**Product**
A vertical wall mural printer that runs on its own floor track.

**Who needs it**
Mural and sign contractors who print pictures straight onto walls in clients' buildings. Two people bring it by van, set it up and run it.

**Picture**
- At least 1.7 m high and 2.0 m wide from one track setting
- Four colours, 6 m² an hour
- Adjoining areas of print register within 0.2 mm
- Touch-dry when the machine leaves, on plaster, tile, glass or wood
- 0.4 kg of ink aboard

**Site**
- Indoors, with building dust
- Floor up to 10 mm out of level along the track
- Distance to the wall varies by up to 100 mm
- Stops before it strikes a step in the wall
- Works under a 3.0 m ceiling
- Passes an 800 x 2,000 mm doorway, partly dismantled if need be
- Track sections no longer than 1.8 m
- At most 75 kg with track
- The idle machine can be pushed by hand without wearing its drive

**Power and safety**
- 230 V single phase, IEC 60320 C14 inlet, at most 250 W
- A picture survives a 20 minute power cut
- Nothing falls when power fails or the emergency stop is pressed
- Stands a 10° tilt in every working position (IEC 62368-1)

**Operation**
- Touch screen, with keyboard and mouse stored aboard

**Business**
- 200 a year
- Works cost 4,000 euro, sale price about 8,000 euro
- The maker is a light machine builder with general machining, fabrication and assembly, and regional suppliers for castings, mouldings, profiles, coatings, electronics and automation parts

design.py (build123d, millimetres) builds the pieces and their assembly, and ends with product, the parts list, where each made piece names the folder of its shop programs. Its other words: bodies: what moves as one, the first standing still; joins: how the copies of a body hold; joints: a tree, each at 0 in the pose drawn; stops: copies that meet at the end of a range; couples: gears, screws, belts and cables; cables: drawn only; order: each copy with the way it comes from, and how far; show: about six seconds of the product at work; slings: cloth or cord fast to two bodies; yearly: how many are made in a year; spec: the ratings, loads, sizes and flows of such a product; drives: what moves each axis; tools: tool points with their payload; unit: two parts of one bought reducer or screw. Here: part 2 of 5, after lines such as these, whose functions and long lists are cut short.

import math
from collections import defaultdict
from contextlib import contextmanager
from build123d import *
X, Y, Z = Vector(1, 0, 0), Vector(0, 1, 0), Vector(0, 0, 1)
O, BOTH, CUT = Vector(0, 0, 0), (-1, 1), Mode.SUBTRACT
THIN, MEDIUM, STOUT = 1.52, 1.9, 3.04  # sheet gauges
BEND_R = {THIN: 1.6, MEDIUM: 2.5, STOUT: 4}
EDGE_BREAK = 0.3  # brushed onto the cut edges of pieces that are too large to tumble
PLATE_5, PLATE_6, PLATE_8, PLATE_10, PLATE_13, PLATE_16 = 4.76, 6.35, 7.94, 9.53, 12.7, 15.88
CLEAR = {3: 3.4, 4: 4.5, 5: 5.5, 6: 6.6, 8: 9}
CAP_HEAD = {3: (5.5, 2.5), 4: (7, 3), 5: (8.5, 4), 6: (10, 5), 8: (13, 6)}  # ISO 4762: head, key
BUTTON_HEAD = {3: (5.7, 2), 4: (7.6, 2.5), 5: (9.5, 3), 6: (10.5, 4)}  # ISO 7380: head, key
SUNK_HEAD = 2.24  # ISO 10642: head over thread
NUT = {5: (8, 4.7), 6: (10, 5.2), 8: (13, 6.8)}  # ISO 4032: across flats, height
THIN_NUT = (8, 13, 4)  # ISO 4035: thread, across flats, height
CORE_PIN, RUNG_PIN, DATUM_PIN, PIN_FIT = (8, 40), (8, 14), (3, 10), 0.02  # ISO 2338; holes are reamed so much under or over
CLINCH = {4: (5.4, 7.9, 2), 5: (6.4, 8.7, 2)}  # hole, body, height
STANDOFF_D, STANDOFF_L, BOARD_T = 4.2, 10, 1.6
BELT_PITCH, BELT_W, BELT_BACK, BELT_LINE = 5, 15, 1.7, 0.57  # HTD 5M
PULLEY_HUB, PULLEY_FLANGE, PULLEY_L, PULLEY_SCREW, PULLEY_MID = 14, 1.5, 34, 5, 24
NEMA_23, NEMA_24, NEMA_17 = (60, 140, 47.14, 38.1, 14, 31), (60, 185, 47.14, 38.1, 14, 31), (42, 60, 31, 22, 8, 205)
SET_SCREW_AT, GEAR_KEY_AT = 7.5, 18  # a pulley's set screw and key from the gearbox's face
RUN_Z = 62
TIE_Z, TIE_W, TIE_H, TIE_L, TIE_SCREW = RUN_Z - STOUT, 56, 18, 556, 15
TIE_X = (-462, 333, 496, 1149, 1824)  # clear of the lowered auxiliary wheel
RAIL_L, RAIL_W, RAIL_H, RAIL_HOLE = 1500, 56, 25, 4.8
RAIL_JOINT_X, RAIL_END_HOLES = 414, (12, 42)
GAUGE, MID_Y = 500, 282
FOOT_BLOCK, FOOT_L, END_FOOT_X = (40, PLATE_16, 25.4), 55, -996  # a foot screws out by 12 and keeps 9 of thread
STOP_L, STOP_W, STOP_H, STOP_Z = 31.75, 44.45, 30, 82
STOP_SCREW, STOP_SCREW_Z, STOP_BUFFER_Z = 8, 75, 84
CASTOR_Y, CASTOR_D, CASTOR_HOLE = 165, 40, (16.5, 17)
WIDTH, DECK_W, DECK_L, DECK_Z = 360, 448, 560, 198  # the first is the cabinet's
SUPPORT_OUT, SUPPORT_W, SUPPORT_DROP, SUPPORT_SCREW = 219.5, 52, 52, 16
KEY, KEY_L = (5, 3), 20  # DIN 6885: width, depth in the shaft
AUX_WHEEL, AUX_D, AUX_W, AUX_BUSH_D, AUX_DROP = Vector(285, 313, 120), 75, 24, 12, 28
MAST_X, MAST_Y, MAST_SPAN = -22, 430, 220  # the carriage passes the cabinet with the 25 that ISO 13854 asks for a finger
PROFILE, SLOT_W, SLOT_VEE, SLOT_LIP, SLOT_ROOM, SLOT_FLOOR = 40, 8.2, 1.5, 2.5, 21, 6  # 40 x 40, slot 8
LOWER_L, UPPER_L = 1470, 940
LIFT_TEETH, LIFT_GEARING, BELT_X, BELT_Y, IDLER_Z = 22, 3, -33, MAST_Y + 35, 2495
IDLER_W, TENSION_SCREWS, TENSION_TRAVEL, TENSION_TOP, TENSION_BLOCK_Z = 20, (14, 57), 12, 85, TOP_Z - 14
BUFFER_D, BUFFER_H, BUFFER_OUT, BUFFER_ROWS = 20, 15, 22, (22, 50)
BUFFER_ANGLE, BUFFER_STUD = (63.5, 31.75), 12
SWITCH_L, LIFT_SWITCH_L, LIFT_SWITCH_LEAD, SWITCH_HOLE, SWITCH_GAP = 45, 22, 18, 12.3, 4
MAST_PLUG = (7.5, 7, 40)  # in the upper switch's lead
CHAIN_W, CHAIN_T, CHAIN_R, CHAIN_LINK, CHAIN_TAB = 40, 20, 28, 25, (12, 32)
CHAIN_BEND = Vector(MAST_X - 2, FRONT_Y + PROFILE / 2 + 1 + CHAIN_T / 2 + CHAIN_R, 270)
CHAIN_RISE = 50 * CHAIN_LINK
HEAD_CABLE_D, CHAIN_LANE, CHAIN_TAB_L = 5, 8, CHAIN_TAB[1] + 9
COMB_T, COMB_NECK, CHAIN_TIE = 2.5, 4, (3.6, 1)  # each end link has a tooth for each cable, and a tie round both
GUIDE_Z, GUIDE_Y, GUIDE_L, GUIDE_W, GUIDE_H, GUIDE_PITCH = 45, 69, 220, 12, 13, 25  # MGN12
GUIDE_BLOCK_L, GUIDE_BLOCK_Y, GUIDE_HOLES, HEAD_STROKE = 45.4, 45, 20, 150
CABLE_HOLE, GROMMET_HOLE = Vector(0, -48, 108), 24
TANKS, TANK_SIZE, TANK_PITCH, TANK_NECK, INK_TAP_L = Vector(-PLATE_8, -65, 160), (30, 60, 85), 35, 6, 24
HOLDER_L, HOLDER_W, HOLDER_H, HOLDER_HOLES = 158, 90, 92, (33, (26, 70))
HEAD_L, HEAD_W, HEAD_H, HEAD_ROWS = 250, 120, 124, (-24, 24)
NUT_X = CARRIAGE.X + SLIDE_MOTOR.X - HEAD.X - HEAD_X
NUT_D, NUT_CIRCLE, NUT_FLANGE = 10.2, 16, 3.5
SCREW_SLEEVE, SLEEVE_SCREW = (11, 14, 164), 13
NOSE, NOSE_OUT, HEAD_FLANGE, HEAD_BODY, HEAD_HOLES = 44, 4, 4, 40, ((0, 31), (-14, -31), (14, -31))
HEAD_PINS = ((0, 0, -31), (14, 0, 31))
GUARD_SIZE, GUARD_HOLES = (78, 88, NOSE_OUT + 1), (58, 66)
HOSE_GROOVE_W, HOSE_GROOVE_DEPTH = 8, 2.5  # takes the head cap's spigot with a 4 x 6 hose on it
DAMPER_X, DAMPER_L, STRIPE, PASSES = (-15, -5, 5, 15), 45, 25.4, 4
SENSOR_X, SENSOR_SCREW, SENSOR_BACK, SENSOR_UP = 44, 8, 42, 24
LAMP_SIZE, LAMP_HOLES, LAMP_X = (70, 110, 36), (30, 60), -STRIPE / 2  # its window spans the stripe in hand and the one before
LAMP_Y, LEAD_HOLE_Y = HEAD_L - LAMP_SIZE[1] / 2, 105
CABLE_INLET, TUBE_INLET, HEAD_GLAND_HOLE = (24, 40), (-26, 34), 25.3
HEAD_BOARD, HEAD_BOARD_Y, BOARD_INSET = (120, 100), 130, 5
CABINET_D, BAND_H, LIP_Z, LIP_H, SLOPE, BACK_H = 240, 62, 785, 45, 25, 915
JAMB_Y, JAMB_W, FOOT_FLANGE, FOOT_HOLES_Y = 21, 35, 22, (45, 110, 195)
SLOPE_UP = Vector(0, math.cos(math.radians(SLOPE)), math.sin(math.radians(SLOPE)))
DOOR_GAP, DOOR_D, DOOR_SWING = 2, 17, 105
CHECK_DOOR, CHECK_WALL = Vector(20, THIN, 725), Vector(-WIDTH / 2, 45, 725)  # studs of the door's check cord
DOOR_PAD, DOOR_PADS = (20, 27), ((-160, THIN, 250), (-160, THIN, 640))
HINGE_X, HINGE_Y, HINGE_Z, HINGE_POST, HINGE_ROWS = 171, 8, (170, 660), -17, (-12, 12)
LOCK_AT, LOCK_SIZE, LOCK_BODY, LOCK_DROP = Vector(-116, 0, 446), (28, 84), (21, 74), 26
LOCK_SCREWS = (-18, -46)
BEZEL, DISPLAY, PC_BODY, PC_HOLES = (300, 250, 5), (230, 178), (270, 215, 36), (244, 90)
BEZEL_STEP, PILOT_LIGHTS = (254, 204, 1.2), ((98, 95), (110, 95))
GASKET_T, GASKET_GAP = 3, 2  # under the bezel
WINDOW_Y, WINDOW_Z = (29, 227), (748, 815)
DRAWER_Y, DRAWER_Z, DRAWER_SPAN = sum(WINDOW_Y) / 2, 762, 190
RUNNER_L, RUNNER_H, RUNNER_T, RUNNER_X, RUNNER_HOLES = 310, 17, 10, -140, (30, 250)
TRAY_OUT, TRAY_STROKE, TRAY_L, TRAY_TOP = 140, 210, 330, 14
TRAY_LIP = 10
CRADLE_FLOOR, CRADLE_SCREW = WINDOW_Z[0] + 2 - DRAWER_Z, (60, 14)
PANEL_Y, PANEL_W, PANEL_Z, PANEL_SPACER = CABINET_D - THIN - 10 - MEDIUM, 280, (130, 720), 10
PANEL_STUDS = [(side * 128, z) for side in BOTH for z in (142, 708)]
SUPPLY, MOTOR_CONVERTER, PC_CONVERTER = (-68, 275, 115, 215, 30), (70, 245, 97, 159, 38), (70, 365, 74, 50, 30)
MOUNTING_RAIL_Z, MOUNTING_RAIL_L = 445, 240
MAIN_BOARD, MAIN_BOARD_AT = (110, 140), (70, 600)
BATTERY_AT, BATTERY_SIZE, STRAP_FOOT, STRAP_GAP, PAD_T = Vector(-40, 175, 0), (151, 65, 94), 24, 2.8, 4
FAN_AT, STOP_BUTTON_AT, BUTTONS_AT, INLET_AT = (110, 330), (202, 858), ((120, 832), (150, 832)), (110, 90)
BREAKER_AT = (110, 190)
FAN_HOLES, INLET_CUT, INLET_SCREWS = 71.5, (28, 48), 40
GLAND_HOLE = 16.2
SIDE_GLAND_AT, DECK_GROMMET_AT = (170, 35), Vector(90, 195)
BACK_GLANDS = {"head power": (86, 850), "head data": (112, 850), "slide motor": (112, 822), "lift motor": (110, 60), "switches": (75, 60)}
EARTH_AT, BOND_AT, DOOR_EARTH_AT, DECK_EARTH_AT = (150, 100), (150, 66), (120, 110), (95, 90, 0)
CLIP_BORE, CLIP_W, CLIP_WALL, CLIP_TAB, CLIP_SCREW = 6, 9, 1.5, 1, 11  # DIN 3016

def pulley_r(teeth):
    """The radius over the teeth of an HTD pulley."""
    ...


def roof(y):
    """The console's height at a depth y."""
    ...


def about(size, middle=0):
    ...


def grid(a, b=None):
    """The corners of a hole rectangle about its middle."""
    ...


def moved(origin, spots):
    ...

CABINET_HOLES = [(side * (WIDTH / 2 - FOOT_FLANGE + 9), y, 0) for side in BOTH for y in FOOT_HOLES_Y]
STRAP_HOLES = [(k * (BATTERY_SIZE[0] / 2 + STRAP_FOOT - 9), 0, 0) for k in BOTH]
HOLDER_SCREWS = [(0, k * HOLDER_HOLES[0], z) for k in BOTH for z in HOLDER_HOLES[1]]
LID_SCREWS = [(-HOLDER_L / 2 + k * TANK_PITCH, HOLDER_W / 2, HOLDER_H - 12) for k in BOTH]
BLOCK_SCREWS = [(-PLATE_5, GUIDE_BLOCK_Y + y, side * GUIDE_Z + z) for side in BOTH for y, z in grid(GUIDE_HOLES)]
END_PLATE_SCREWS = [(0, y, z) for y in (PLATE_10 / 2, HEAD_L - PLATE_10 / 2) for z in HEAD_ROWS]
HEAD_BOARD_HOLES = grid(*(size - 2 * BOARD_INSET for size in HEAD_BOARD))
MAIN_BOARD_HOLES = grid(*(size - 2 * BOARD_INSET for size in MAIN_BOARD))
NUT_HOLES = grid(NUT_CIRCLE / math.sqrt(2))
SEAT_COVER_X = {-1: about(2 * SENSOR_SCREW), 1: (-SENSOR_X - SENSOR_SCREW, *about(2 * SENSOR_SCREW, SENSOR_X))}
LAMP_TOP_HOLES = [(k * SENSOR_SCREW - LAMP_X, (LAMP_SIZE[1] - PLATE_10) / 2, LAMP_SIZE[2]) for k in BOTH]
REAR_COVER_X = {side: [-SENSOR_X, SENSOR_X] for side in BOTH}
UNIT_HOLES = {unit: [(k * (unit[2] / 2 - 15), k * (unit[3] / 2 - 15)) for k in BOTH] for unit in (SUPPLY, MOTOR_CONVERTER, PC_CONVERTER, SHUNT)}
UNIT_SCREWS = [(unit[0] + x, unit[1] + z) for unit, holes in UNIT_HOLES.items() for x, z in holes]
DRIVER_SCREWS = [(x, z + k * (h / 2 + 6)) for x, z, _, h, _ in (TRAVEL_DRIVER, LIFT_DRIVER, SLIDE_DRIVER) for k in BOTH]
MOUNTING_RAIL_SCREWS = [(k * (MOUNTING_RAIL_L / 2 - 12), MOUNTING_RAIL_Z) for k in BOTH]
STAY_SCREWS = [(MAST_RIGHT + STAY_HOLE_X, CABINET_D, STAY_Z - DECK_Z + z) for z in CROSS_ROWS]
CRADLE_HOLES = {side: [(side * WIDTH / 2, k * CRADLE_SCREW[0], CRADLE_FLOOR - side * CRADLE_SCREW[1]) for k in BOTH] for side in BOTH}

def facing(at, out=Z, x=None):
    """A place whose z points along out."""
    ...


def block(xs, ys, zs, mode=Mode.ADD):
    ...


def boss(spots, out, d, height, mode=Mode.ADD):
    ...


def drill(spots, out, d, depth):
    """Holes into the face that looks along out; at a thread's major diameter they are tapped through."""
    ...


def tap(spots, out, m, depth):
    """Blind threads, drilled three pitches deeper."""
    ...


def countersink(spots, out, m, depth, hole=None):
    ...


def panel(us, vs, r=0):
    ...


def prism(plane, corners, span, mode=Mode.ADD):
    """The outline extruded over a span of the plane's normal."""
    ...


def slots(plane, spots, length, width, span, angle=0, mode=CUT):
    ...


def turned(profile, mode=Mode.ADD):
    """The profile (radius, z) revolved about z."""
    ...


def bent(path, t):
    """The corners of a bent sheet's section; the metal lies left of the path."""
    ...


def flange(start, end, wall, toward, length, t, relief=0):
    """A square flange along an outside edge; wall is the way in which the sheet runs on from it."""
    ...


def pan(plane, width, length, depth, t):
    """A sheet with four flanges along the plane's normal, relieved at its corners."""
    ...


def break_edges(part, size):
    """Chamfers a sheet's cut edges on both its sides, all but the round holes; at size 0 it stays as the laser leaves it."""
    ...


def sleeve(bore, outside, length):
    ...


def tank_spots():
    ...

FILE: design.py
def make_tank_holder():
    rear, relief = HOLDER_W / 2, BEND_R[THIN] + THIN + 1
    with BuildPart() as part:
        block((-HOLDER_L, 0), (rear - THIN, rear), (0, HOLDER_H - 2))
        flange((relief - HOLDER_L, rear, 0), (-relief, rear, 0), Z, -Y, HOLDER_W, THIN, relief)
        for x, wall in ((0, -X), (-HOLDER_L, X)):
            flange((x, rear, relief), (x, rear, HOLDER_H - 2), wall, -Y, HOLDER_W, THIN)
        drill(HOLDER_SCREWS, X, CLEAR[4], THIN)
        drill(LID_SCREWS, Y, CLINCH[4][0], THIN)
        drill(tank_spots(), -Z, 10.5, THIN)
    return part.part


def make_tank_lid():
    rear, top = HOLDER_W / 2 + THIN, HOLDER_H + THIN
    with BuildPart() as part:
        prism(Plane.YZ, bent([(rear, top - 22), (rear, top), (-rear - 0.5, top), (-rear - 0.5, top - 12)], THIN), (-HOLDER_L, 0))
        drill(moved(Z * top, tank_spots()), Z, 25, THIN)
        drill(LID_SCREWS, -Y, CLEAR[4], THIN)
    return part.part


# ---- Head
def make_slide_plate():
    with BuildPart() as part:
        prism(Plane.YZ, panel((0, HEAD_L), about(HEAD_H - 0.6), 2), (-PLATE_5, 0))
        drill(BLOCK_SCREWS, -X, CLEAR[3], PLATE_5)
        drill(END_PLATE_SCREWS, X, CLEAR[4], PLATE_5)
        drill([(0, HEAD_BOARD_Y + y, z) for y, z in HEAD_BOARD_HOLES], X, STANDOFF_D, PLATE_5)
    return part.part


def end_plate(cover_x):
    """An end of the head box, y = 0 to its thickness, tapped for the slide plate and the cover."""
    right, top = HEAD_W / 2, HEAD_H / 2
    prism(Plane.XZ, [(-right, -top, 3), (right, -top, 1), (right, top, 1), (-right, top, 3)], (-PLATE_10, 0))
    tap([(right, PLATE_10 / 2, z) for z in HEAD_ROWS], X, 4, 9)
    for side in BOTH:
        tap([(x, PLATE_10 / 2, side * top) for x in cover_x[side]], Z * side, 3, 8)


def make_head_seat():
    with BuildPart() as part:
        end_plate(SEAT_COVER_X)
        prism(Plane.XZ, panel(about(NOSE + 3), about(NOSE + 3), 4), (-PLATE_10, 0), CUT)
        drill([(x, 0, z) for x, z in [*HEAD_HOLES, *grid(*GUARD_HOLES)]], -Y, 3, PLATE_10)
        drill(HEAD_PINS, -Y, DATUM_PIN[0] - PIN_FIT, PLATE_10)
    return part.part


def make_head_rear_plate():
    with BuildPart() as part:
        end_plate(REAR_COVER_X)
        drill([X * NUT_X], -Y, NUT_D + 0.4, PLATE_10)
        drill([(NUT_X + x, 0, z) for x, z in [*NUT_HOLES, (0, -SLEEVE_SCREW), (0, SLEEVE_SCREW)]], -Y, 3, PLATE_10)
        for (x, z), d in ((CABLE_INLET, HEAD_GLAND_HOLE), (TUBE_INLET, GROMMET_HOLE)):
            drill([(x, 0, z)], -Y, d, PLATE_10)
    return part.part


def make_screw_sleeve():
    """It shuts the lead screw off from the leads and ink tubes in the head box."""
    bore, outside, length = SCREW_SLEEVE
    with BuildPart() as part:
        slots(Plane.XY, [(0, 0)], 2 * SLEEVE_SCREW + 10, outside + 2, (0, NUT_FLANGE), 90, Mode.ADD)
        turned([(0, 0), (outside / 2, 0), (outside / 2, length, 2), (0, length)])
        drill([O], -Z, bore, length - 2)
        drill([Y * (k * SLEEVE_SCREW) for k in BOTH], -Z, CLEAR[3], NUT_FLANGE)
    return part.part


def make_head_cover(edge=EDGE_BREAK):
    right, left, top = HEAD_W / 2 + PLATE_5, -HEAD_W / 2 - THIN - 0.5, HEAD_H / 2 + THIN
    with BuildPart() as part:
        prism(Plane.XZ, bent([(right, top), (left, top), (left, -top), (right, -top)], THIN), (-HEAD_L, 0))
        slots(Plane.YZ, [(y, 0) for y in range(85, 176, 10)], 64, 4, (left, left + THIN), 90)
        for side in BOTH:
            drill([(x, PLATE_10 / 2, side * top) for x in REAR_COVER_X[side]], Z * side, CLEAR[3], THIN)
            drill([(x, HEAD_L - PLATE_10 / 2, side * top) for x in SEAT_COVER_X[side]], Z * side, CLEAR[3], THIN)
            drill([(0, LEAD_HOLE_Y, side * top)], Z * side, GROMMET_HOLE, THIN)
        drill([(LAMP_X + x, LAMP_Y + y, top) for x, y in grid(*LAMP_HOLES)], Z, CLEAR[3], THIN)
        break_edges(part, edge)
    return part.part


def make_sensor_bracket():
    with BuildPart() as part:
        prism(Plane.YZ, bent([(-SENSOR_BACK, SENSOR_UP + 15), (-SENSOR_BACK, 0), (PLATE_10 / 2, 0)], STOUT), about(28))
        drill([X * (k * SENSOR_SCREW) for k in BOTH], -Z, CLEAR[3], STOUT)
        drill([(0, -SENSOR_BACK, SENSOR_UP)], -Y, 18.3, STOUT)
    return part.part


def make_nozzle_guard():
    width, height, t = GUARD_SIZE
    with BuildPart() as part:
        block(about(width), about(height), (0, t))
        chamfer(part.edges().group_by(Axis.Z)[-1], t - 1)
        prism(Plane.XY, panel(about(NOSE + 5), about(NOSE + 5), 4), (0, t), CUT)  # room for the head cap's skirt
        block(about(HOSE_GROOVE_W), (0, height / 2), (t - HOSE_GROOVE_DEPTH, t), CUT)  # leads the cap's hose down toward the drip tray
        countersink(moved(Z * t, grid(*GUARD_HOLES)), Z, 3, t)
    return part.part


def bare_board(size, holes):
    with BuildPart() as part:
        prism(Plane.XY, panel(about(size[0]), about(size[1])), (0, BOARD_T))
        drill(holes, -Z, 3.2, BOARD_T)
    return part.part


def make_head_board():
    return bare_board(HEAD_BOARD, HEAD_BOARD_HOLES)


def make_main_board():
    return bare_board(MAIN_BOARD, MAIN_BOARD_HOLES)


# ---- Cabinet
def make_cabinet_shell(edge=EDGE_BREAK):
    half, r, under = WIDTH / 2, BEND_R[THIN], THIN / SLOPE_UP.Y
    corner = CABINET_D - r - THIN - 1
    side_view = [(THIN, 0), (CABINET_D, 0), (CABINET_D, BACK_H), (corner, BACK_H), (corner, roof(corner) - under), (THIN, roof(THIN) - under, r),
                 (THIN, LIP_Z + THIN, r), (JAMB_Y, LIP_Z + THIN), (JAMB_Y, BAND_H - THIN), (THIN, BAND_H - THIN, r)]
    right, back = (half - THIN, half), (-CABINET_D, THIN - CABINET_D)
    with BuildPart() as part:
        prism(Plane.XY, bent([(half, 0), (half, CABINET_D), (-half, CABINET_D), (-half, 0)], THIN), (0, roof(CABINET_D)))
        prism(Plane.YZ, side_view, about(WIDTH), Mode.INTERSECT)
        for side in BOTH:
            flange((side * half, JAMB_Y, BAND_H + 4), (side * half, JAMB_Y, LIP_Z - 4), Y, X * -side, JAMB_W, THIN, 2)
            flange((side * half, JAMB_Y + 8, 0), (side * half, CABINET_D - 34, 0), Z, X * -side, FOOT_FLANGE, THIN, 2)
        drill(CABINET_HOLES, -Z, CLEAR[6], THIN)
        drill([(HINGE_X + HINGE_POST, JAMB_Y, z + row) for z in HINGE_Z for row in HINGE_ROWS], -Y, CLEAR[4], THIN)
        # Right wall: drawer, and fan, buttons, battery breaker and mains inlet
        prism(Plane.YZ, panel(WINDOW_Y, WINDOW_Z, 2), right, CUT)
        drill(moved((0, DRAWER_Y, DRAWER_Z), CRADLE_HOLES[1]), X, CLINCH[4][0], THIN)
        slots(Plane.YZ, [(FAN_AT[0], FAN_AT[1] + z) for z in range(-28, 29, 8)], 58, 4.5, right)
        drill([(half, FAN_AT[0] + y, FAN_AT[1] + z) for y, z in grid(FAN_HOLES)], X, CLEAR[4], THIN)
        drill([(half, *BREAKER_AT)], X, 12.3, THIN)
        drill([(half, *STOP_BUTTON_AT)], X, 22.3, THIN)
        drill([(half, *at) for at in BUTTONS_AT], X, GLAND_HOLE, THIN)
        prism(Plane.YZ, panel(about(INLET_CUT[0], INLET_AT[0]), about(INLET_CUT[1], INLET_AT[1]), 1), right, CUT)
        drill([(half, INLET_AT[0] + k * INLET_SCREWS / 2, INLET_AT[1]) for k in BOTH], X, CLINCH[4][0], THIN)
        # Left wall
        drill(moved((0, DRAWER_Y, DRAWER_Z), CRADLE_HOLES[-1]), -X, CLEAR[5], THIN)
        drill([(-half, *SIDE_GLAND_AT)], -X, GLAND_HOLE, THIN)
        drill([CHECK_WALL], -X, 5, THIN)
        # Back: vents, glands, studs and the mast stay
        slots(Plane.XZ, [(x, 865) for x in range(-140, -39, 10)], 50, 4.5, back, 90)
        drill([(x, CABINET_D, z) for x, z in BACK_GLANDS.values()], Y, GLAND_HOLE, THIN)
        drill([(x, CABINET_D, z) for x, z in [*PANEL_STUDS, EARTH_AT, BOND_AT]], Y, 5, THIN)
        drill(STAY_SCREWS, Y, CLINCH[5][0], THIN)
        break_edges(part, edge)
    return part.part


def make_console(edge=EDGE_BREAK):
    with BuildPart() as part:
        prism(Plane.YZ, bent([(CABINET_D, BACK_H), (CABINET_D, roof(CABINET_D)), (0, roof(0)), (0, LIP_Z), (JAMB_Y, LIP_Z)], THIN), about(WIDTH))
        prism(screen_plane(), panel(about(PC_BODY[0] + 2), about(PC_BODY[1] + 2), 2), (-THIN, 0), CUT)
        break_edges(part, edge)
    return part.part


def screen_plane():
    return Plane((0, CABINET_D / 2, roof(CABINET_D / 2)), x_dir=X, z_dir=X.cross(SLOPE_UP))


def make_bottom_band(edge=EDGE_BREAK):
    with BuildPart() as part:
        prism(Plane.YZ, bent([(JAMB_Y, BAND_H), (0, BAND_H), (0, 0)], THIN), about(WIDTH))
        break_edges(part, edge)
    return part.part


def make_door(edge=EDGE_BREAK):
    with BuildPart() as part:
        pan(Plane((0, 0, (BAND_H + LIP_Z) / 2), x_dir=X, z_dir=Y), WIDTH - DOOR_GAP, LIP_Z - BAND_H - 2 * DOOR_GAP, DOOR_D, THIN)
        slots(Plane.XZ, [(LOCK_AT.X, LOCK_AT.Z - LOCK_DROP)], LOCK_BODY[1] + 0.4, LOCK_BODY[0] + 0.4, (-THIN, 0), 90)
        break_edges(part, edge)
    return part.part


def make_screen_clamp():
    x, back = PC_HOLES[0] / 2, -PC_BODY[2] - MEDIUM
    with BuildPart() as part:
        prism(Plane.XZ, bent([(x - 12, back), (x + 22, back), (x + 22, -THIN - GASKET_GAP)], MEDIUM), about(PC_HOLES[1] + 30))
        drill([(x, k * PC_HOLES[1] / 2, back) for k in BOTH], -Z, CLEAR[4], MEDIUM)
    return part.part


def make_drawer_cradle(edge=EDGE_BREAK):
    """It carries both slides, and goes in through the right wall with them."""
    wall, left, right = DRAWER_SPAN / 2 + THIN, THIN - WIDTH / 2, WIDTH / 2 + THIN
    tab = CRADLE_SCREW[0] + 20
    with BuildPart() as part:
        prism(Plane.YZ, bent([(-wall, 11), (-wall, CRADLE_FLOOR), (wall, CRADLE_FLOOR), (wall, 11)], THIN), (left + 12, right - 10))
        block((left, right), (-tab, tab), (CRADLE_FLOOR, CRADLE_FLOOR + THIN))
        flange((left, -tab, CRADLE_FLOOR), (left, tab, CRADLE_FLOOR), X, Z, CRADLE_SCREW[1] + 9, THIN)
        flange((right, -tab, CRADLE_FLOOR + THIN), (right, tab, CRADLE_FLOOR + THIN), -X, -Z, CRADLE_SCREW[1] + 10, THIN)
        prism(Plane.XY, panel(about(270), about(130), 10), (CRADLE_FLOOR, CRADLE_FLOOR + THIN), CUT)
        for side in BOTH:
            drill([(RUNNER_X + x, side * wall, 0) for x in RUNNER_HOLES], Y * side, CLEAR[4], THIN)
        drill(CRADLE_HOLES[1], -X, CLEAR[5], THIN)
        drill(moved(X * THIN, CRADLE_HOLES[-1]), -X, CLINCH[4][0], THIN)
        break_edges(part, edge)
    return part.part


def make_keyboard_tray(edge=EDGE_BREAK):
    """Its lips keep keyboard and mouse aboard; the outer one is the pull."""
    half, under = DRAWER_SPAN / 2 - RUNNER_T, TRAY_TOP - THIN
    lip = half - 6
    with BuildPart() as part:
        prism(Plane.YZ, bent([(half, -7), (half, TRAY_TOP), (-half, TRAY_TOP), (-half, -7)], THIN), (0, RUNNER_L))
        block(about(TRAY_L, RUNNER_L / 2), (-lip, lip), (under, TRAY_TOP))
        for x, inward in zip(about(TRAY_L, RUNNER_L / 2), (X, -X)):
            flange((x, -lip, under), (x, lip, under), inward, Z, TRAY_LIP + THIN, THIN)
        for side in BOTH:
            drill([(x, side * half, 0) for x in RUNNER_HOLES], Y * side, CLEAR[4], THIN)
        break_edges(part, edge)
    return part.part


def make_electronics_plate(edge=EDGE_BREAK):
    with BuildPart() as part:
        prism(Plane.XY, panel(about(PANEL_W), PANEL_Z, 4), (-MEDIUM, 0))
        for x, z, width, height, *_ in (SUPPLY, MOTOR_CONVERTER, (*MAIN_BOARD_AT, *MAIN_BOARD)):  # windows let air behind the units
            prism(Plane.XY, panel(about(width - 30, x), about(height - 46, z), 8), (-MEDIUM, 0), CUT)
        drill(PANEL_STUDS, Z, CLEAR[6], MEDIUM)
        drill(UNIT_SCREWS, Z, CLEAR[4], MEDIUM)
        drill(DRIVER_SCREWS + MOUNTING_RAIL_SCREWS, Z, CLINCH[4][0], MEDIUM)
        drill(moved(MAIN_BOARD_AT, MAIN_BOARD_HOLES), Z, STANDOFF_D, MEDIUM)
        break_edges(part, edge)
    return part.part


def make_plate_spacer():
    return sleeve(5.3, 12, PANEL_SPACER)


def make_battery_strap():
    half, reach, top = BATTERY_SIZE[0] / 2 + 0.5, BATTERY_SIZE[1] / 2 + 0.5 + THIN, BATTERY_SIZE[2] + STRAP_GAP
    with BuildPart() as part:
        prism(Plane.XZ, bent([(-half - STRAP_FOOT, 0), (-half, 0), (-half, top), (half, top), (half, 0), (half + STRAP_FOOT, 0)], THIN), about(30))
        block(about(40), (-reach, reach), (top, top + THIN))
        for side in BOTH:
            flange((-20, side * reach, top + THIN), (20, side * reach, top + THIN), Y * -side, -Z, 16, THIN)
        drill(STRAP_HOLES, -Z, CLEAR[6], THIN)
    return part.part


# ---- Standard parts
def hexagon(across, span, mode=Mode.ADD):
    with BuildSketch(Plane.XY.offset(span[0])) as sketch:
        RegularPolygon(across / 2, 6, major_radius=False)
    extrude(sketch.sketch, span[1] - span[0], mode=mode)


def make_screw(kind, m, length):
    r, key = m / 2, BUTTON_HEAD.get(m, CAP_HEAD[m])[1]
    shank = [(0, -length), (0.8 * r, -length), (r, 0.2 * r - length)]
    with BuildPart() as part:
        if kind == "Cap":
            turned([*shank, (r, 0), (CAP_HEAD[m][0] / 2, 0), (CAP_HEAD[m][0] / 2, m), (0, m)])
            hexagon(CAP_HEAD[m][1], (0.45 * m, m), CUT)
        elif kind == "Button":
            head = BUTTON_HEAD[m][0] / 2
            turned([*shank, (r, 0), (head, 0), (head, 0.1 * m), (0.8 * head, 0.36 * m), (0.5 * head, 0.55 * m), (0, 0.55 * m)])
            hexagon(key, (0.15 * m, m), CUT)
        elif kind == "Countersunk":
            turned([*shank, (r, r - SUNK_HEAD * r), (SUNK_HEAD * r, 0), (0, 0)])
            hexagon(key, (-0.4 * m, 0), CUT)
        elif kind == "Hexagon":
            turned([*shank, (r, 0), (0, 0)])
            hexagon(NUT[m][0], (0, 4))
        else:
            turned([*shank, (r, 0), (0, 0)])
            hexagon(r, (-r, 0), CUT)
    return part.part


def make_nut(m, across, height):
    with BuildPart() as part:
        hexagon(across, (0, height))
        drill([O], -Z, m, height)
    return part.part


def make_lock_nut():
    across, height = NUT[5]
    with BuildPart() as part:
        hexagon(across, (0, height))
        boss([Z * height], Z, 7.5, 1.5)
        drill([O], -Z, 5, 7)
    return part.part


def make_wing_nut():
    with BuildPart() as part:
        turned([(0, 0), (6, 0), (4.8, 7.8), (0, 7.8)])
        for side in BOTH:
            prism(Plane.XZ, [(side * 4, 2), (side * 15, 10, 2), (side * 15, 15.6, 2), (side * 9, 15.6, 2), (side * 4, 7.8)], about(2.4))
        drill([O], -Z, 6, 8)
    return part.part


def make_clinch_nut(m):
    hole, body, height = CLINCH[m]
    with BuildPart() as part:
        turned([(m / 2, -0.9), (hole / 2, -0.9), (hole / 2, 0), (body / 2, 0), (body / 2, height), (m / 2, height)])
    return part.part


def make_stud(length, foot=0):
    with BuildPart() as part:
        boss([O], Z, 5, length)
        if foot:
            boss([O], Z, 6.5, foot)
    return part.part


def make_slot_nut():
    """z = 0 is the profile's face, x runs along the slot."""
    with BuildPart() as part:
        block(about(16), about(16), (-SLOT_LIP - 4.5, -SLOT_LIP))
        block(about(16), about(SLOT_W - 0.4), (-SLOT_LIP, -0.5))
        drill([O], Z, 6, 8)
    return part.part


def make_dowel(d, length):
    with BuildPart() as part:
        boss([O], Z, d, length)
        chamfer(part.edges().filter_by(GeomType.CIRCLE), d / 10)
    return part.part


def make_key(width):
    with BuildPart() as part:
        slots(Plane.XY, [(0, 0)], KEY_L, width, (0, width), mode=Mode.ADD)
    return part.part


def make_inner_ring(bearing):
    return sleeve(bearing[0], bearing[1], bearing[3])


def make_outer_ring(bearing):
    return sleeve(bearing[1] + 0.1, bearing[2], bearing[3])


def make_grommet(wall):
    hole = GROMMET_HOLE / 2
    with BuildPart() as part:
        turned([(hole - 2, -2), (hole + 2, -2, 1), (hole + 2, 0), (hole, 0), (hole, wall), (hole + 2, wall), (hole + 2, wall + 2, 1), (hole - 2, wall + 2)])
    return part.part


def make_gland(m, thread, height, bore):
    with BuildPart() as part:
        turned([(0, -thread), (m / 2, -thread), (m / 2, 4), (m / 2 + 2, 4), (m / 2 + 2, height, 3), (0, height)])
        hexagon(m + 3, (0, 3.5))
        drill([Z * height], Z, bore, height + thread)
    return part.part


# ---- Bought units, drawn by their outsides
CASTOR_AXLE = Vector(0, 14, CASTOR_D / 2 - TIE_Z + MEDIUM)

def make_castor_fork():
    with BuildPart() as part:
        prism(Plane.XY, panel(about(41.5), about(46), 4), (-2, 0))
        boss([O], -Z, 28, 12)
        for span in ((-9, -7.5), (7.5, 9)):
            prism(Plane.YZ, [(-8, -10), (8, -10), (CASTOR_AXLE.Y + 10, CASTOR_AXLE.Z - 6, 4), (CASTOR_AXLE.Y - 6, CASTOR_AXLE.Z - 6, 4)], span)
        boss([CASTOR_AXLE - X * 9.5], X, 6, 19)
        drill(grid(2 * CASTOR_HOLE[0], 2 * CASTOR_HOLE[1]), Z, CLEAR[5], 2)
    return part.part


def make_castor_wheel():
    with BuildPart() as part:
        turned([(3.05, -7.2), (CASTOR_D / 2, -7.2, 3), (CASTOR_D / 2, 7.2, 3), (3.05, 7.2)])
    return part.part


def make_levelling_foot():
    with BuildPart() as part:
        turned([(0, 0), (16, 0), (16, 4), (4, 10), (4, FOOT_L), (0, FOOT_L)])
        hexagon(13, (9, 15))
    return part.part


def make_auxiliary_wheel():
    with BuildPart() as part:
        turned([(AUX_BUSH_D / 2, -AUX_W / 2 - 0.7), (11, -AUX_W / 2 - 0.7), (11, -3), (28, -3), (28, -AUX_W / 2), (AUX_D / 2, -AUX_W / 2, 6),
                (AUX_D / 2, AUX_W / 2, 6), (28, AUX_W / 2), (28, 3), (11, 3), (11, AUX_W / 2 + 0.7), (AUX_BUSH_D / 2, AUX_W / 2 + 0.7)])
        with PolarLocations(19.5, 5):
            Hole(7)
    return part.part


MOTOR_FLANGE = 8


def make_stepper(size, m):
    """The face is z = 0. From 60 mm up the screws pass through its flange; the small one is tapped."""
    frame, length, square, pilot, shaft, _ = size
    with BuildPart() as part:
        prism(Plane.XY, panel(about(frame), about(frame), 4), (-length, 0))
        boss([O], Z, pilot, 1.6)
        if m > 3:
            for x, y in grid(frame):
                prism(Plane.XY, panel(about(frame - square + 2.2 * m, x), about(frame - square + 2.2 * m, y), m), (-length, -MOTOR_FLANGE), CUT)
        drill(grid(square), Z, CLEAR[m] if m > 3 else m, MOTOR_FLANGE if m > 3 else 4.5)
        drill([Z * 2], Z, shaft + 0.1, length - 8)
        drill([Z * -12], Z, 0.55 * frame + 0.6, 0.5 * length)
    return part.part


def make_lead_screw():
    frame, length, _, _, shaft, out = NEMA_17
    with BuildPart() as part:
        boss([Z * out], -Z, shaft, out + length - 11)
        boss([Z * -12.1], -Z, 0.55 * frame, 0.5 * length - 0.2)
    return part.part


def make_gear_output(size):
    (width, depth), (frame, *_, shaft, out) = KEY, size
    with BuildPart() as part:
        boss([Z * out], -Z, shaft, out + 13)
        boss([Z * -12.1], -Z, 0.55 * frame, 30)
        slots(Plane.YZ, [(0, GEAR_KEY_AT)], KEY_L, width, (-shaft / 2, depth - shaft / 2), 90)
    return part.part


def make_geared_rotor(size):
    frame, length, *_, shaft, _ = size
    with BuildPart() as part:
        boss([Z * -42.2], -Z, shaft, length - 53)
        boss([Z * -52], -Z, 0.55 * frame, 0.5 * length - 40.1)
    return part.part


def toothed_rim(teeth, start):
    """A flanged HTD rim, from z = start."""
    r, end = pulley_r(teeth), start + PULLEY_L - PULLEY_HUB
    with BuildSketch(Plane.XY.offset(start)) as rim:
        Circle(r)
        with PolarLocations(r - 0.6, teeth):
            Circle(1.55, mode=CUT)
    extrude(rim.sketch, end - start)
    boss([Z * start, Z * (end - PULLEY_FLANGE)], Z, round(2 * r + 6), PULLEY_FLANGE)


def pulley_hub(bore):
    return bore + 14


def make_pulley(teeth, bore, key):
    with BuildPart() as part:
        boss([O], Z, pulley_hub(bore), PULLEY_HUB)
        toothed_rim(teeth, PULLEY_HUB)
        drill([O], -Z, bore + 0.02, PULLEY_L)
        drill([Z * PULLEY_SCREW], -X, 5, pulley_hub(bore))
        block((key[1] - key[0] - 0.3 - bore / 2, 0), about(key[0]), (0, PULLEY_L), CUT)
    return part.part


def make_idler_pulley():
    with BuildPart() as part:
        toothed_rim(LIFT_TEETH, 0)
        drill([O], -Z, 12.1, IDLER_W)
        drill([Z * 2], -Z, 16.1, IDLER_W - 4)
    return part.part


def make_idler_core():
    with BuildPart() as part:
        boss([O], Z, 12, IDLER_W + 1)
        boss([Z * 2.05], Z, 16, IDLER_W - 4.1)
        drill([O], -Z, 8.05, IDLER_W + 1)
    return part.part


def make_belt(teeth_a, teeth_b, span):
    """The belt's back round two pulleys on x; its teeth are left out"""
    a, b = pulley_r(teeth_a), pulley_r(teeth_b)
    lean = (a - b) / span
    upright = math.sqrt(1 - lean ** 2)
    with BuildPart() as part:
        with BuildSketch():
            for more, mode in ((BELT_BACK, Mode.ADD), (0, CUT)):
                ends = [[(x + (r + more) * lean, side * (r + more) * upright) for side in BOTH] for x, r in ((0, a), (span, b))]
                with BuildLine():
                    ThreePointArc(ends[0][0], (-a - more, 0), ends[0][1])
                    Line(ends[0][1], ends[1][1])
                    ThreePointArc(ends[1][1], (span + b + more, 0), ends[1][0])
                    Line(ends[1][0], ends[0][0])
                make_face(mode=mode)
        extrude(amount=BELT_W / 2, both=True)
    return part.part


def make_buffer():
    with BuildPart() as part:
        turned([(0, -BUFFER_STUD), (3, -BUFFER_STUD), (3, 0), (BUFFER_D / 2, 0), (BUFFER_D / 2, BUFFER_H, 2), (0, BUFFER_H)])
    return part.part


def make_barrel(d, length):
    """A threaded sensor or pointer; it looks along z from z = 0."""
    with BuildPart() as part:
        turned([(0, -length - 6), (d / 4, -length - 6), (d / 3, -length), (d / 2, -length), (d / 2, 0), (d / 2 - 1.5, 0), (d / 2 - 1.5, -0.4), (0, -0.4)])
    return part.part


def make_lift_switch():
    """A short sensor whose lead leaves sideways; it looks along z from z = 0."""
    with BuildPart() as part:
        boss([O], -Z, 12, LIFT_SWITCH_L)
        boss([Z * -LIFT_SWITCH_LEAD], -X, 4, 6, CUT)
    return part.part


def chain_links(y, count):
    """Hollow links from z = 0 up, with a window between each two cross bars."""
    block(about(CHAIN_W), about(CHAIN_T, y), (0, count * CHAIN_LINK))
    block(about(CHAIN_W - 8), about(CHAIN_T - 5, y), (0, count * CHAIN_LINK), CUT)
    with Locations(*[(0, y, (k + 0.5) * CHAIN_LINK) for k in range(count)]):
        Box(CHAIN_W - 8, CHAIN_T, CHAIN_LINK - 10, mode=CUT)


def comb(y, tab, z):
    """Teeth on the end z of a tab whose face lies at y = tab; they lie against the cables, which run at y."""
    near, far = (y + math.copysign(HEAD_CABLE_D / 2 + out, tab - y) for out in (0, COMB_T))
    block(about(3 * CHAIN_LANE), (near, tab), (z - COMB_T, z))
    for x in (-CHAIN_LANE, 0, CHAIN_LANE):
        block(about(HEAD_CABLE_D, x), (near, far), (z, z + COMB_NECK))
        block(about(CHAIN_LANE - 1, x), (near, far), (z + COMB_NECK, z + COMB_NECK + COMB_T))


def make_cable_chain():
    outside = -CHAIN_R - CHAIN_T / 2
    with BuildPart() as part:
        with BuildSketch():
            with Locations((0, -CHAIN_R)):
                Rectangle(CHAIN_W, CHAIN_T)
                Rectangle(CHAIN_W - 8, CHAIN_T - 5, mode=CUT)
        revolve(axis=Axis.X, revolution_arc=180)
        chain_links(-CHAIN_R, CHAIN_RISE // CHAIN_LINK)
        chain_links(CHAIN_R, 1)
        block(about(CHAIN_W), (outside - 1, outside + 2), (CHAIN_RISE - 4, CHAIN_RISE + CHAIN_TAB_L))
        comb(-CHAIN_R, outside + 2, CHAIN_RISE + CHAIN_TAB_L)
        drill([(MAST_X - CHAIN_BEND.X, outside + 2, CHAIN_RISE + z) for z in CHAIN_TAB], Y, CLEAR[6], 3)
    return part.part


def make_chain_end():
    with BuildPart() as part:
        chain_links(0, 1)
        block(about(CHAIN_W), (CHAIN_T / 2 - 2.5, CHAIN_T / 2), (CHAIN_LINK, CHAIN_LINK + CHAIN_TAB_L))
        comb(0, CHAIN_T / 2 - 2.5, CHAIN_LINK + CHAIN_TAB_L)
        drill([(0, CHAIN_T / 2, CHAIN_LINK + z) for z in CHAIN_TAB], Y, CLEAR[4], 2.5)
    return part.part


def make_guide_rail():
    with BuildPart() as part:
        block(about(GUIDE_L), about(GUIDE_W), (0, 8))
        for side in BOTH:
            block(about(GUIDE_L), (side * 5, side * 6), (4.5, 6.5), CUT)
        spots = [(k * GUIDE_PITCH, 0, 8) for k in range(-4, 5)]
        drill(spots, Z, 3.5, 8)
        drill(spots, Z, 6, 4.5)
    return part.part


def make_guide_block():
    with BuildPart() as part:
        block(about(GUIDE_BLOCK_L), about(27), (3, GUIDE_H))
        block(about(GUIDE_BLOCK_L), about(12.1), (3, 8.05), CUT)
        for side in BOTH:
            block(about(GUIDE_BLOCK_L), (side * 5.05, side * 7), (4.55, 6.45))
        drill(moved(Z * GUIDE_H, grid(GUIDE_HOLES)), Z, 3, 4.2)
    return part.part


def make_lead_nut():
    with BuildPart() as part:
        turned([(4.02, -NUT_FLANGE), (11, -NUT_FLANGE), (11, 0), (NUT_D / 2, 0), (NUT_D / 2, 11.5), (4.02, 11.5)])
        drill(NUT_HOLES, Z, CLEAR[3], NUT_FLANGE)
    return part.part


def make_print_head():
    """Its flange lies on y = 0, and the nozzles look along y."""
    with BuildPart() as part:
        prism(Plane.XZ, panel(about(50), about(72), 3), (0, HEAD_FLANGE))
        prism(Plane.XZ, panel(about(NOSE), about(NOSE), 2), (0.5 - PLATE_10 - NOSE_OUT, HEAD_BODY))
        block((NOSE / 2, NOSE / 2 + 4), (-32, -24), about(34))  # flat cable socket
        boss([(x, -HEAD_BODY, 0) for x in DAMPER_X], -Y, 3, 6)
        drill([(x, 0, z) for x, z in HEAD_HOLES], Y, CLEAR[3], HEAD_FLANGE)
        drill(HEAD_PINS[:1], Y, DATUM_PIN[0] + PIN_FIT, HEAD_FLANGE)  # datum hole and slot
        slots(Plane.XZ, [HEAD_PINS[1][::2]], DATUM_PIN[0] + 1, DATUM_PIN[0] + PIN_FIT, (0, HEAD_FLANGE), 90)
    return part.part


def make_nozzle_plate():
    with BuildPart() as part:
        prism(Plane.XY, panel(about(NOSE - 6), about(NOSE - 6), 1), (-0.5, 0))
        slots(Plane.XY, [(0, x / 2) for x in DAMPER_X], STRIPE, 0.6, (-0.2, 0))  # a row of nozzles for each colour
    return part.part


def make_head_cap():
    """Pushed over the head's nose, it keeps the nozzles dark and moist; a syringe on its spigot primes and clears them."""
    with BuildPart() as part:
        prism(Plane.XY, panel(about(NOSE + 3), about(NOSE + 3), 3.5), (0, 10))
        boss([(0, NOSE / 2, 4.5)], Y, 4, 10)
        prism(Plane.XY, panel(about(NOSE - 0.4), about(NOSE - 0.4), 2), (7, 10), CUT)
        prism(Plane.XY, panel(about(NOSE - 4), about(NOSE - 4), 2), (2.5, 7), CUT)
        boss([Z * 4.5], Y, 2, NOSE, CUT)
    return part.part


def make_damper():
    with BuildPart() as part:
        prism(Plane.YZ, panel((-DAMPER_L, 0), about(28), 3), about(8))
        drill([(4, -16, 0)], X, 22, 1)  # membrane
        drill([O], Y, 3, 6.5)
        boss([(0, -DAMPER_L, 8)], -Y, 5, 6)
    return part.part


def make_ink_tank():
    width, depth, height = TANK_SIZE
    with BuildPart() as part:
        prism(Plane.XY, panel(about(width), about(depth), 4), (0, height))
        boss([Z * height], Z, 28, HOLDER_H - THIN - height)
        boss([Z * height], Z, 24, 20)  # filler cap
        boss([O], -Z, 10, TANK_NECK)
        boss([O], -Z, 5, 2 * TANK_NECK)
    return part.part


def make_ink_tap():
    with BuildPart() as part:
        boss([O], -Z, 8, INK_TAP_L - 6)
        boss([O], -Z, 3, INK_TAP_L)
        boss([(0, 6, -12)], -Y, 7, 14)
        block(about(2.5), (-14, -8), about(16, -12))  # handle
        drill([O], Z, 5, TANK_NECK + 2)
    return part.part


def make_uv_lamp():
    width, length, height = LAMP_SIZE
    with BuildPart() as part:
        prism(Plane.XZ, panel(about(width), (0, height), 2), about(length))
        prism(Plane.XY, panel(about(44), about(44, -26), 4), (height, height + 8))
        with BuildSketch(Plane.XY.offset(height + 8)):
            with Locations((0, -26)):
                for r in (19, 14, 9):
                    Circle(r)
                    Circle(r - 3, mode=CUT)
                Rectangle(40, 2, mode=CUT)
                Rectangle(2, 40, mode=CUT)
        extrude(amount=-3, mode=CUT)
        block(about(width - 10), (length / 2 - 1, length / 2), (8, 24), CUT)  # window
        for side in BOTH:
            slots(Plane.YZ, [(28, z) for z in (10, 16, 22)], 26, 3, about(4, side * width / 2))
        drill(grid(*LAMP_HOLES), -Z, 3, 8)
        drill(LAMP_TOP_HOLES, Z, 3, 8)
    return part.part


def make_panel_pc():
    with BuildPart() as part:
        prism(Plane.XY, panel(about(BEZEL[0]), about(BEZEL[1]), 4), (0, BEZEL[2]))
        chamfer(part.edges().group_by(Axis.Z)[-1], 1)
        prism(Plane.XY, panel(about(BEZEL_STEP[0]), about(BEZEL_STEP[1]), 2), (BEZEL[2] - BEZEL_STEP[2], BEZEL[2]), CUT)
        block(about(DISPLAY[0]), about(DISPLAY[1]), (2, BEZEL[2]), CUT)
        boss(PILOT_LIGHTS, Z, 4, BEZEL[2])
        prism(Plane.XY, panel(about(PC_BODY[0]), about(PC_BODY[1]), 3), (-PC_BODY[2], 0))
        drill(moved(Z * -PC_BODY[2], grid(*PC_HOLES)), -Z, 4, 8)
    return part.part


def make_screen_gasket():
    with BuildPart() as part:
        for less, mode in ((2, Mode.ADD), (18, CUT)):
            prism(Plane.XY, panel(about(BEZEL[0] - less), about(BEZEL[1] - less), 3), (0, GASKET_T), mode)
    return part.part


def make_touch_glass():
    with BuildPart() as part:
        block(about(DISPLAY[0]), about(DISPLAY[1]), (2, 3))
    return part.part


def make_keyboard():
    with BuildPart() as part:
        prism(Plane.XY, panel(about(256), about(124), 6), (0, 12))
        with Locations((0, 9, 14)):
            with GridLocations(17.5, 18, 14, 5):
                Box(14, 14.5, 4)
        for x, width in ((-105, 31), (-70, 31), (0, 101), (70, 31), (105, 31)):
            block(about(width, x), about(14.5, -45), (12, 16))
    return part.part


def make_mouse():
    with BuildPart() as part:
        for z, width, length, y in ((0, 52, 94, 0), (10, 56, 98, 0), (22, 48, 80, -4), (31, 24, 38, -10)):
            with BuildSketch(Plane.XY.offset(z)):
                with Locations((0, y)):
                    Ellipse(length / 2, width / 2, rotation=90)
        loft()
        boss([(-3, 22, 20)], X, 18, 6)
    return part.part


def make_slide_channel():
    """The drawer slide's fixed member: y = 0 lies on the cradle, and x = 0 is its middle."""
    with BuildPart() as part:
        block(about(RUNNER_L), (0, RUNNER_T - 2), about(RUNNER_H))
        block(about(RUNNER_L), (5, RUNNER_T), about(RUNNER_H - 3), CUT)
        drill([X * (x - RUNNER_L / 2) for x in RUNNER_HOLES], -Y, 4, 5)
    return part.part


def make_slide_runner():
    with BuildPart() as part:
        block(about(RUNNER_L), (5.1, RUNNER_T), about(RUNNER_H - 3.2))
        for start, end in (RUNNER_HOLES, (RUNNER_HOLES[1], RUNNER_L)):  # the trough between its ball races
            slots(Plane.XZ, [((start + end - RUNNER_L) / 2, 0)], end - start - 16, 6, (-8, -5))
        drill([X * (x - RUNNER_L / 2) for x in RUNNER_HOLES], -Y, 4, RUNNER_T)
    return part.part


def make_hinge_post():
    """The cranked leaf on the jamb, with the pin on z."""
    jamb = JAMB_Y - HINGE_Y
    with BuildPart() as part:
        block(about(10, HINGE_POST), (-2, jamb), about(40))
        block((HINGE_POST, 0), (-2, 3), (-20, 0))
        boss([O], -Z, 8, 20)
        boss([O], Z, 4, 20.1)
        boss([Z * 20.1], Z, 7, 1.5)
        drill([(HINGE_POST, jamb, z) for z in HINGE_ROWS], Y, 4, 8)
    return part.part


def make_hinge_leaf():
    with BuildPart() as part:
        boss([O], Z, 8, 20)
        block((-4, 4), (THIN - HINGE_Y, 0), (0, 20))
        block((-11, 4), (THIN - HINGE_Y, THIN - HINGE_Y + 2), (0, 20))
        drill([O], -Z, 4.1, 20)
    return part.part


def make_door_pad():
    with BuildPart() as part:
        block(about(DOOR_PAD[0]), about(DOOR_PAD[0]), (0, DOOR_PAD[1]))
    return part.part


def make_check_cord():
    """It hangs slack behind the shut door, and is taut before the door meets its hinges."""
    eyes, hinge = ((CHECK_DOOR + Y, Y), (CHECK_WALL + X * THIN, X)), Vector(HINGE_X, HINGE_Y)
    length = (hinge + (eyes[0][0] - hinge).rotate(Axis.Z, DOOR_SWING) - eyes[1][0]).length
    a, b = (at + out * 1.6 - Z * 8 for at, out in eyes)
    sag = math.sqrt((length - 56) ** 2 - (b - a).length ** 2) / 2
    with BuildPart() as part:
        with BuildLine() as path:
            FilletPolyline(a, a - Z * 20, (a + b) / 2 - Z * (20 + sag), b - Z * 20, b, radius=6)
        with BuildSketch(Plane(a)):
            Circle(1.25)
        sweep(path=path.line)
        for at, out in eyes:
            slots(Plane(at, x_dir=-Z, z_dir=out), [(5, 0)], 20, 10, (0, 1), mode=Mode.ADD)
            drill([at], -out, 5.3, 1)
    return part.part


LOCK_DEPTH = JAMB_Y + THIN


def make_lock_body():
    """z = 0 is the door's face, and the key turns about z."""
    with BuildPart() as part:
        slots(Plane.XY, [(0, -LOCK_DROP)], LOCK_SIZE[1], LOCK_SIZE[0], (0, 5), 90, Mode.ADD)
        chamfer(part.edges().group_by(Axis.Z)[-1], 1.5)
        slots(Plane.XY, [(0, -LOCK_DROP)], LOCK_BODY[1], LOCK_BODY[0], (-16, 0), 90, Mode.ADD)
        slots(Plane.XY, [(0, -LOCK_DROP)], LOCK_BODY[1], LOCK_BODY[0], (3, 5), 90)
        boss([(0, -2 * LOCK_DROP, 3)], Z, 16, 4)  # release button
        boss([O], -Z, 16, LOCK_DEPTH - 0.1)
        drill([Z * 5], Z, 10.1, 30)
        drill([(0, y, -16) for y in LOCK_SCREWS], -Z, 4, 8)
    return part.part


def make_lock_clamp():
    with BuildPart() as part:
        block(about(LOCK_BODY[0] + 6), about(44, -LOCK_DROP - 7), (-17.5, -THIN))
        block(about(LOCK_BODY[0] + 3), about(44, -LOCK_DROP - 7), (-16, 0), CUT)
        drill([(0, y, -16) for y in LOCK_SCREWS], Z, CLEAR[4], 2)
    return part.part


def make_lock_handle():
    with BuildPart() as part:
        slots(Plane.XY, [(0, -15)], 49, 19, (5.1, 9), 90, Mode.ADD)  # handle
        boss([Z * 3.05], Z, 19, 7.5)
        block(about(1.6), about(9), (8, 11), CUT)  # keyhole
        boss([Z * 4], -Z, 10, LOCK_DEPTH + 4)
        block(about(7), about(7), (-LOCK_DEPTH - 2.5, -LOCK_DEPTH))
        drill([Z * (-LOCK_DEPTH - 2.5)], -Z, 4, 10)
    return part.part


def make_lock_tongue():
    with BuildPart() as part:
        slots(Plane.XY, [(-16, 0)], 50, 18, (-LOCK_DEPTH - 3, -LOCK_DEPTH), mode=Mode.ADD)
        block(about(7.05), about(7.05), (-LOCK_DEPTH - 3, -LOCK_DEPTH), CUT)
    return part.part


def make_power_unit(unit):
    _, _, width, height, depth = unit
    with BuildPart() as part:
        block(about(width), about(height), (0, depth))
        slots(Plane.XY, [(x, 0) for x in range(-24, 25, 8)], height / 3, 3, (depth - 1, depth), 90)
        for side in BOTH:
            block(about(width - 20), about(12, side * (height / 2 - 7)), (depth, depth + 6))  # terminals
        drill(UNIT_HOLES[unit], -Z, 4, 8)
    return part.part


def make_driver(unit):
    _, _, width, height, depth = unit
    with BuildPart() as part:
        block(about(width), about(height + 22), (0, 3))
        block(about(width), about(height), (0, depth))
        for z in range(10, depth - 8, 9):
            block((-width / 2, -width / 4), about(height), (z, z + 5), CUT)  # fins
        for side in BOTH:
            block(about(10), about(height / 2 - 8, side * height / 4), (depth, depth + 8))  # plugs
        drill([(0, k * (height / 2 + 6)) for k in BOTH], -Z, CLEAR[4], 3)
    return part.part


def make_mounting_rail():
    """EN 60715, 35 x 7.5."""
    half = [(13.5, 0), (13.5, 6.5), (17.5, 6.5), (17.5, 7.5), (12.5, 7.5), (12.5, 1)]
    with BuildPart() as part:
        prism(Plane.YZ, half + [(-y, z) for y, z in half[::-1]], about(MOUNTING_RAIL_L))
        drill([(x, 0) for x, _ in MOUNTING_RAIL_SCREWS], -Z, CLEAR[4], 1)
    return part.part


def make_rail_unit(width, depth, poles):
    with BuildPart() as part:
        block(about(width), about(60), (4, depth))
        block(about(width), about(35.1), (6.45, 7.5), CUT)
        block(about(width), about(33.6), (4, 7), CUT)
        drill([((k + 0.5) * width / poles - width / 2, side * 12, depth) for k in range(poles) for side in BOTH], Z, 4.4, 3)
    return part.part


def make_battery_pad():
    with BuildPart() as part:
        block(about(60), about(25), (0, PAD_T))
    return part.part


def make_battery():
    length, width, height = BATTERY_SIZE
    with BuildPart() as part:
        block(about(length), about(width), (0, height))
        chamfer(part.edges().group_by(Axis.Z)[-1], 2)
        boss([(x, -24, height) for x in (-55, -35)], Z, 9, 6)
    return part.part


def make_fan():
    with BuildPart() as part:
        prism(Plane.XY, panel(about(80), about(80), 4), (0, 25))
        drill([O], -Z, 76, 25)
        boss([Z * 3], Z, 32, 22)
        with Locations((0, 0, 23.5)):
            Box(78, 4, 3)
            Box(4, 78, 3)
        with Locations((0, 0, 12)):
            with PolarLocations(24, 7):
                Box(23, 18, 1.2, rotation=(40, 0, 0))
        drill(grid(FAN_HOLES), -Z, 4, 25)
    return part.part


def make_stop_button():
    with BuildPart() as part:
        turned([(0, -42), (10, -42), (10, -14), (11, -14), (11, 0), (15, 0), (15, 9), (9, 9), (9, 16), (20, 16), (20, 28, 8), (0, 28)])
    return part.part


def make_lit_button():
    with BuildPart() as part:
        turned([(0, -30), (7, -30), (7, -14), (8, -14), (8, 0), (9.5, 0), (8.5, 2), (6, 2), (6, 3), (0, 3)])
    return part.part


def make_breaker():
    """z = 0 is the wall's inside."""
    with BuildPart() as part:
        block(about(20), about(34), (-42, 0))
        turned([(0, 0), (6, 0), (6, 9), (4, 9), (4, 17, 1), (0, 17)])
    return part.part


def make_slot_cover(length):
    """x = 0 is the profile's face."""
    mouth = SLOT_W / 2
    half = [(0, mouth + SLOT_VEE), (-SLOT_VEE, mouth), (-SLOT_LIP, mouth), (-SLOT_LIP, mouth + 0.7), (-5, mouth - 0.4), (-5, mouth - 0.8), (-1, mouth - 0.8)]
    with BuildPart() as part:
        prism(Plane.XY, half + [(x, -y) for x, y in half[::-1]], (0, length))
    return part.part


def make_mast_plug():
    width, depth, length = MAST_PLUG
    with BuildPart() as part:
        block(about(width), about(depth), (0, length))
        block(about(3), (-depth / 2 - 1.5, 0), about(12, length / 2))  # latch
    return part.part


def make_cable_tie():
    with BuildPart() as part:
        turned(panel((5.2, 6.4), about(4.8)))
        block(about(6), (-10, -5.5), about(7))
    return part.part


def make_chain_tie():
    """Round a cable along z and the comb's tooth on its -y side."""
    (width, t), r = CHAIN_TIE, HEAD_CABLE_D / 2
    with BuildPart() as part:
        for out, mode in ((t, Mode.ADD), (0, CUT)):
            Cylinder(r + out, width, mode=mode)
            block(about(2 * (r + out)), (-r - COMB_T - out, 0), about(width), mode)
        block(about(5), (r + t / 2, r + 4), about(5))
    return part.part


def make_cable_clip():
    """The leads run along y, and its screw stands on the +x side."""
    outside = CLIP_BORE / 2 + CLIP_WALL
    mouth = [(0, CLIP_W / 2, outside)]
    with BuildPart() as part:
        prism(Plane.XY, panel((-1, CLIP_SCREW + CLIP_W / 2), about(CLIP_W)), (0, CLIP_TAB))
        boss(mouth, -Y, 2 * outside, CLIP_W)
        drill(mouth, Y, CLIP_BORE, CLIP_W)
        drill([X * CLIP_SCREW], -Z, CLEAR[4], CLIP_TAB)
    return part.part


def make_mains_inlet():
    with BuildPart() as part:
        prism(Plane.XY, panel(about(INLET_SCREWS + 10), about(INLET_CUT[1] + 10), 5), (0, 3))
        prism(Plane.XY, panel(about(INLET_CUT[0] - 0.6), about(INLET_CUT[1] - 0.6), 1), (-28, 0))
        prism(Plane.XY, [(-12, -21), (12, -21), (12, -10), (7, -5), (-7, -5), (-12, -10)], (-14, 3), CUT)  # IEC 60320 C14
        for x, y in ((-7, -15), (0, -11), (7, -15)):
            block(about(2, x), about(4, y), (-14, -2))
        block(about(20), (9, 21), (3, 6))  # rocker
        drill([X * (k * INLET_SCREWS / 2) for k in BOTH], -Z, CLEAR[4], 3)
    return part.part


def make_level():
    with BuildPart() as part:
        turned([(0, 0), (16, 0), (16, 9, 1), (13, 9), (13, 8), (0, 8)])
    return part.part


# ---- Places, bodies and order of assembly
PLACES, BODIES, JOINS, ORDER = defaultdict(list), defaultdict(list, track=[]), [], []
BENCH = [("track", ORDER)]
STANDARD = {"Cap": "ISO4762", "Button": "ISO7380", "Countersunk": "ISO10642", "Set": "ISO4026", "Hexagon": "ISO4017"}


def named(piece, places, body=None):
    """Adds copies of a piece to a body, and gives their names."""
    first = len(PLACES[piece]) + 1
    PLACES[piece] += [place if isinstance(place, Location) else Location(Vector(place)) for place in places]
    names = [f"{piece}-{k}" for k in range(first, len(PLACES[piece]) + 1)]
    BODIES[body or BENCH[-1][0]] += names
    return names


def step(names, way=Z, travel=60):
    BENCH[-1][1].append({"put": names, "from": way, "travel": travel})
    return names


def by_way_of(*moves):
    """The last step's copies come by these further moves, counted from their place outward."""
    last = BENCH[-1][1][-1]
    last["path"] = [last.pop("from") * last.pop("travel"), *moves]


def put(piece, places, way=Z, travel=60, body=None):
    return step(named(piece, places, body), way, travel)


def fit(piece, spots, out, travel=20):
    """Puts copies on a face that looks along out."""
    return put(piece, [facing(spot, out) for spot in spots], out, travel)


def screws(kind, m, length, spots, out, over=0):
    """Screws, set with medium thread lock, whose heads bear so far over the spots."""
    return fit(f"{kind} screw M{m}x{length}", moved(out * over, spots), out, length + 1)


def join(names, other, how):
    JOINS.extend([name, other, how] for name in names)


def laid_in(piece, place, how, body=None):
    names = named(piece, [place], body)
    BENCH[-1][1].append({"put": names, "in_place": how})
    return names


@contextmanager
def group(name, way=Z, travel=100, body=None):
    """What is put inside is built aside, and then goes in as one."""
    BENCH.append((body or BENCH[-1][0], []))
    yield
    steps = BENCH.pop()[1]
    ORDER.insert(sum("group" in entry for entry in ORDER), {"group": name, "steps": steps})
    step(["@" + name], way, travel)


def slot_nuts(spots, out, along=Z, travel=LOWER_L):
    put("Slot nut", [facing(spot, out, along) for spot in spots], along, travel)


def barrel(piece, m, wall, out, thickness, proud):
    """A threaded sensor through a wall, between its two nuts."""
    names = fit(piece, [wall + out * proud], out, 80)
    fit(f"Sensor nut M{m}", [wall], out, proud + 2)
    fit(f"Sensor nut M{m}", [wall - out * thickness], -out, 45)
    return names


def dowels(piece, spots, out, into):
    """Dowels pressed into a piece; they stand on the spots and point along out."""
    join(fit(piece, spots, out, 25), into, "press")


def grommet(piece, at, out, wall):
    join(put(piece, [facing(at, -out)], out, 15), wall, "snap")


DECK, UNDER_DECK = Z * DECK_Z, Z * (DECK_Z - PLATE_8)


def build_track():
    rails_y = [MID_Y + side * GAUGE / 2 for side in BOTH]
    feet = [Vector(x, y, 0) for x in (END_FOOT_X, *TIE_X) for y in rails_y]
    tops = [foot + Z * (TIE_Z - MEDIUM * (foot.X in TIE_X)) for foot in feet]
    put("Levelling foot", feet)
    fit("Thin nut M8", moved(Z * -(FOOT_BLOCK[2] + THIN_NUT[2]), tops), Z, FOOT_L)
    put("Foot block", tops)
    put("Rail tie", [(x, MID_Y, TIE_Z) for x in TIE_X])
    castors = [facing((x, MID_Y + side * CASTOR_Y, TIE_Z - MEDIUM), Z, X * -side) for x in TIE_X for side in BOTH]
    for place in castors:
        step(named("Castor fork", [place]) + named("Castor wheel", [place * facing(CASTOR_AXLE, X)]), -Z)
    bolts = [place.position + Vector(CASTOR_HOLE) * k for place in castors for k in BOTH]
    screws("Button", 5, 12, bolts, Z, MEDIUM)
    fit("Lock nut M5", moved(Z * -2, bolts), -Z, 50)
    for piece in ("Left rail", "Right rail"):
        put(piece, [(RAIL_JOINT_X, y, TIE_Z) for y in rails_y])
    screws("Countersunk", 4, 16, [foot + Vector(k * TIE_SCREW, 0, RUN_Z) for foot in feet for k in BOTH], Z)
    put("Rail splice", [(RAIL_JOINT_X, y, TIE_Z) for y in rails_y], -Z, 20)
    screws("Countersunk", 4, 10, [(RAIL_JOINT_X + k * x, y, RUN_Z) for x in RAIL_END_HOLES for y in rails_y for k in BOTH], Z)
    for end in BOTH:
        for side in BOTH:
            wall = Vector(RAIL_JOINT_X + end * (RAIL_L - STOP_L / 2), MID_Y + side * (GAUGE - RAIL_W) / 2, 0)
            put("End stop", [facing(wall + Z * STOP_Z, Z, X * -side)])
            screws("Button", 5, 12, [wall + Vector(k * STOP_SCREW, 0, STOP_SCREW_Z) for k in BOTH], Y * side, STOUT)
            fit("Rubber buffer", [(wall.X - end * STOP_L / 2, MID_Y + side * (SUPPORT_OUT - PLATE_16 / 2), STOP_BUFFER_Z)], X * -end)
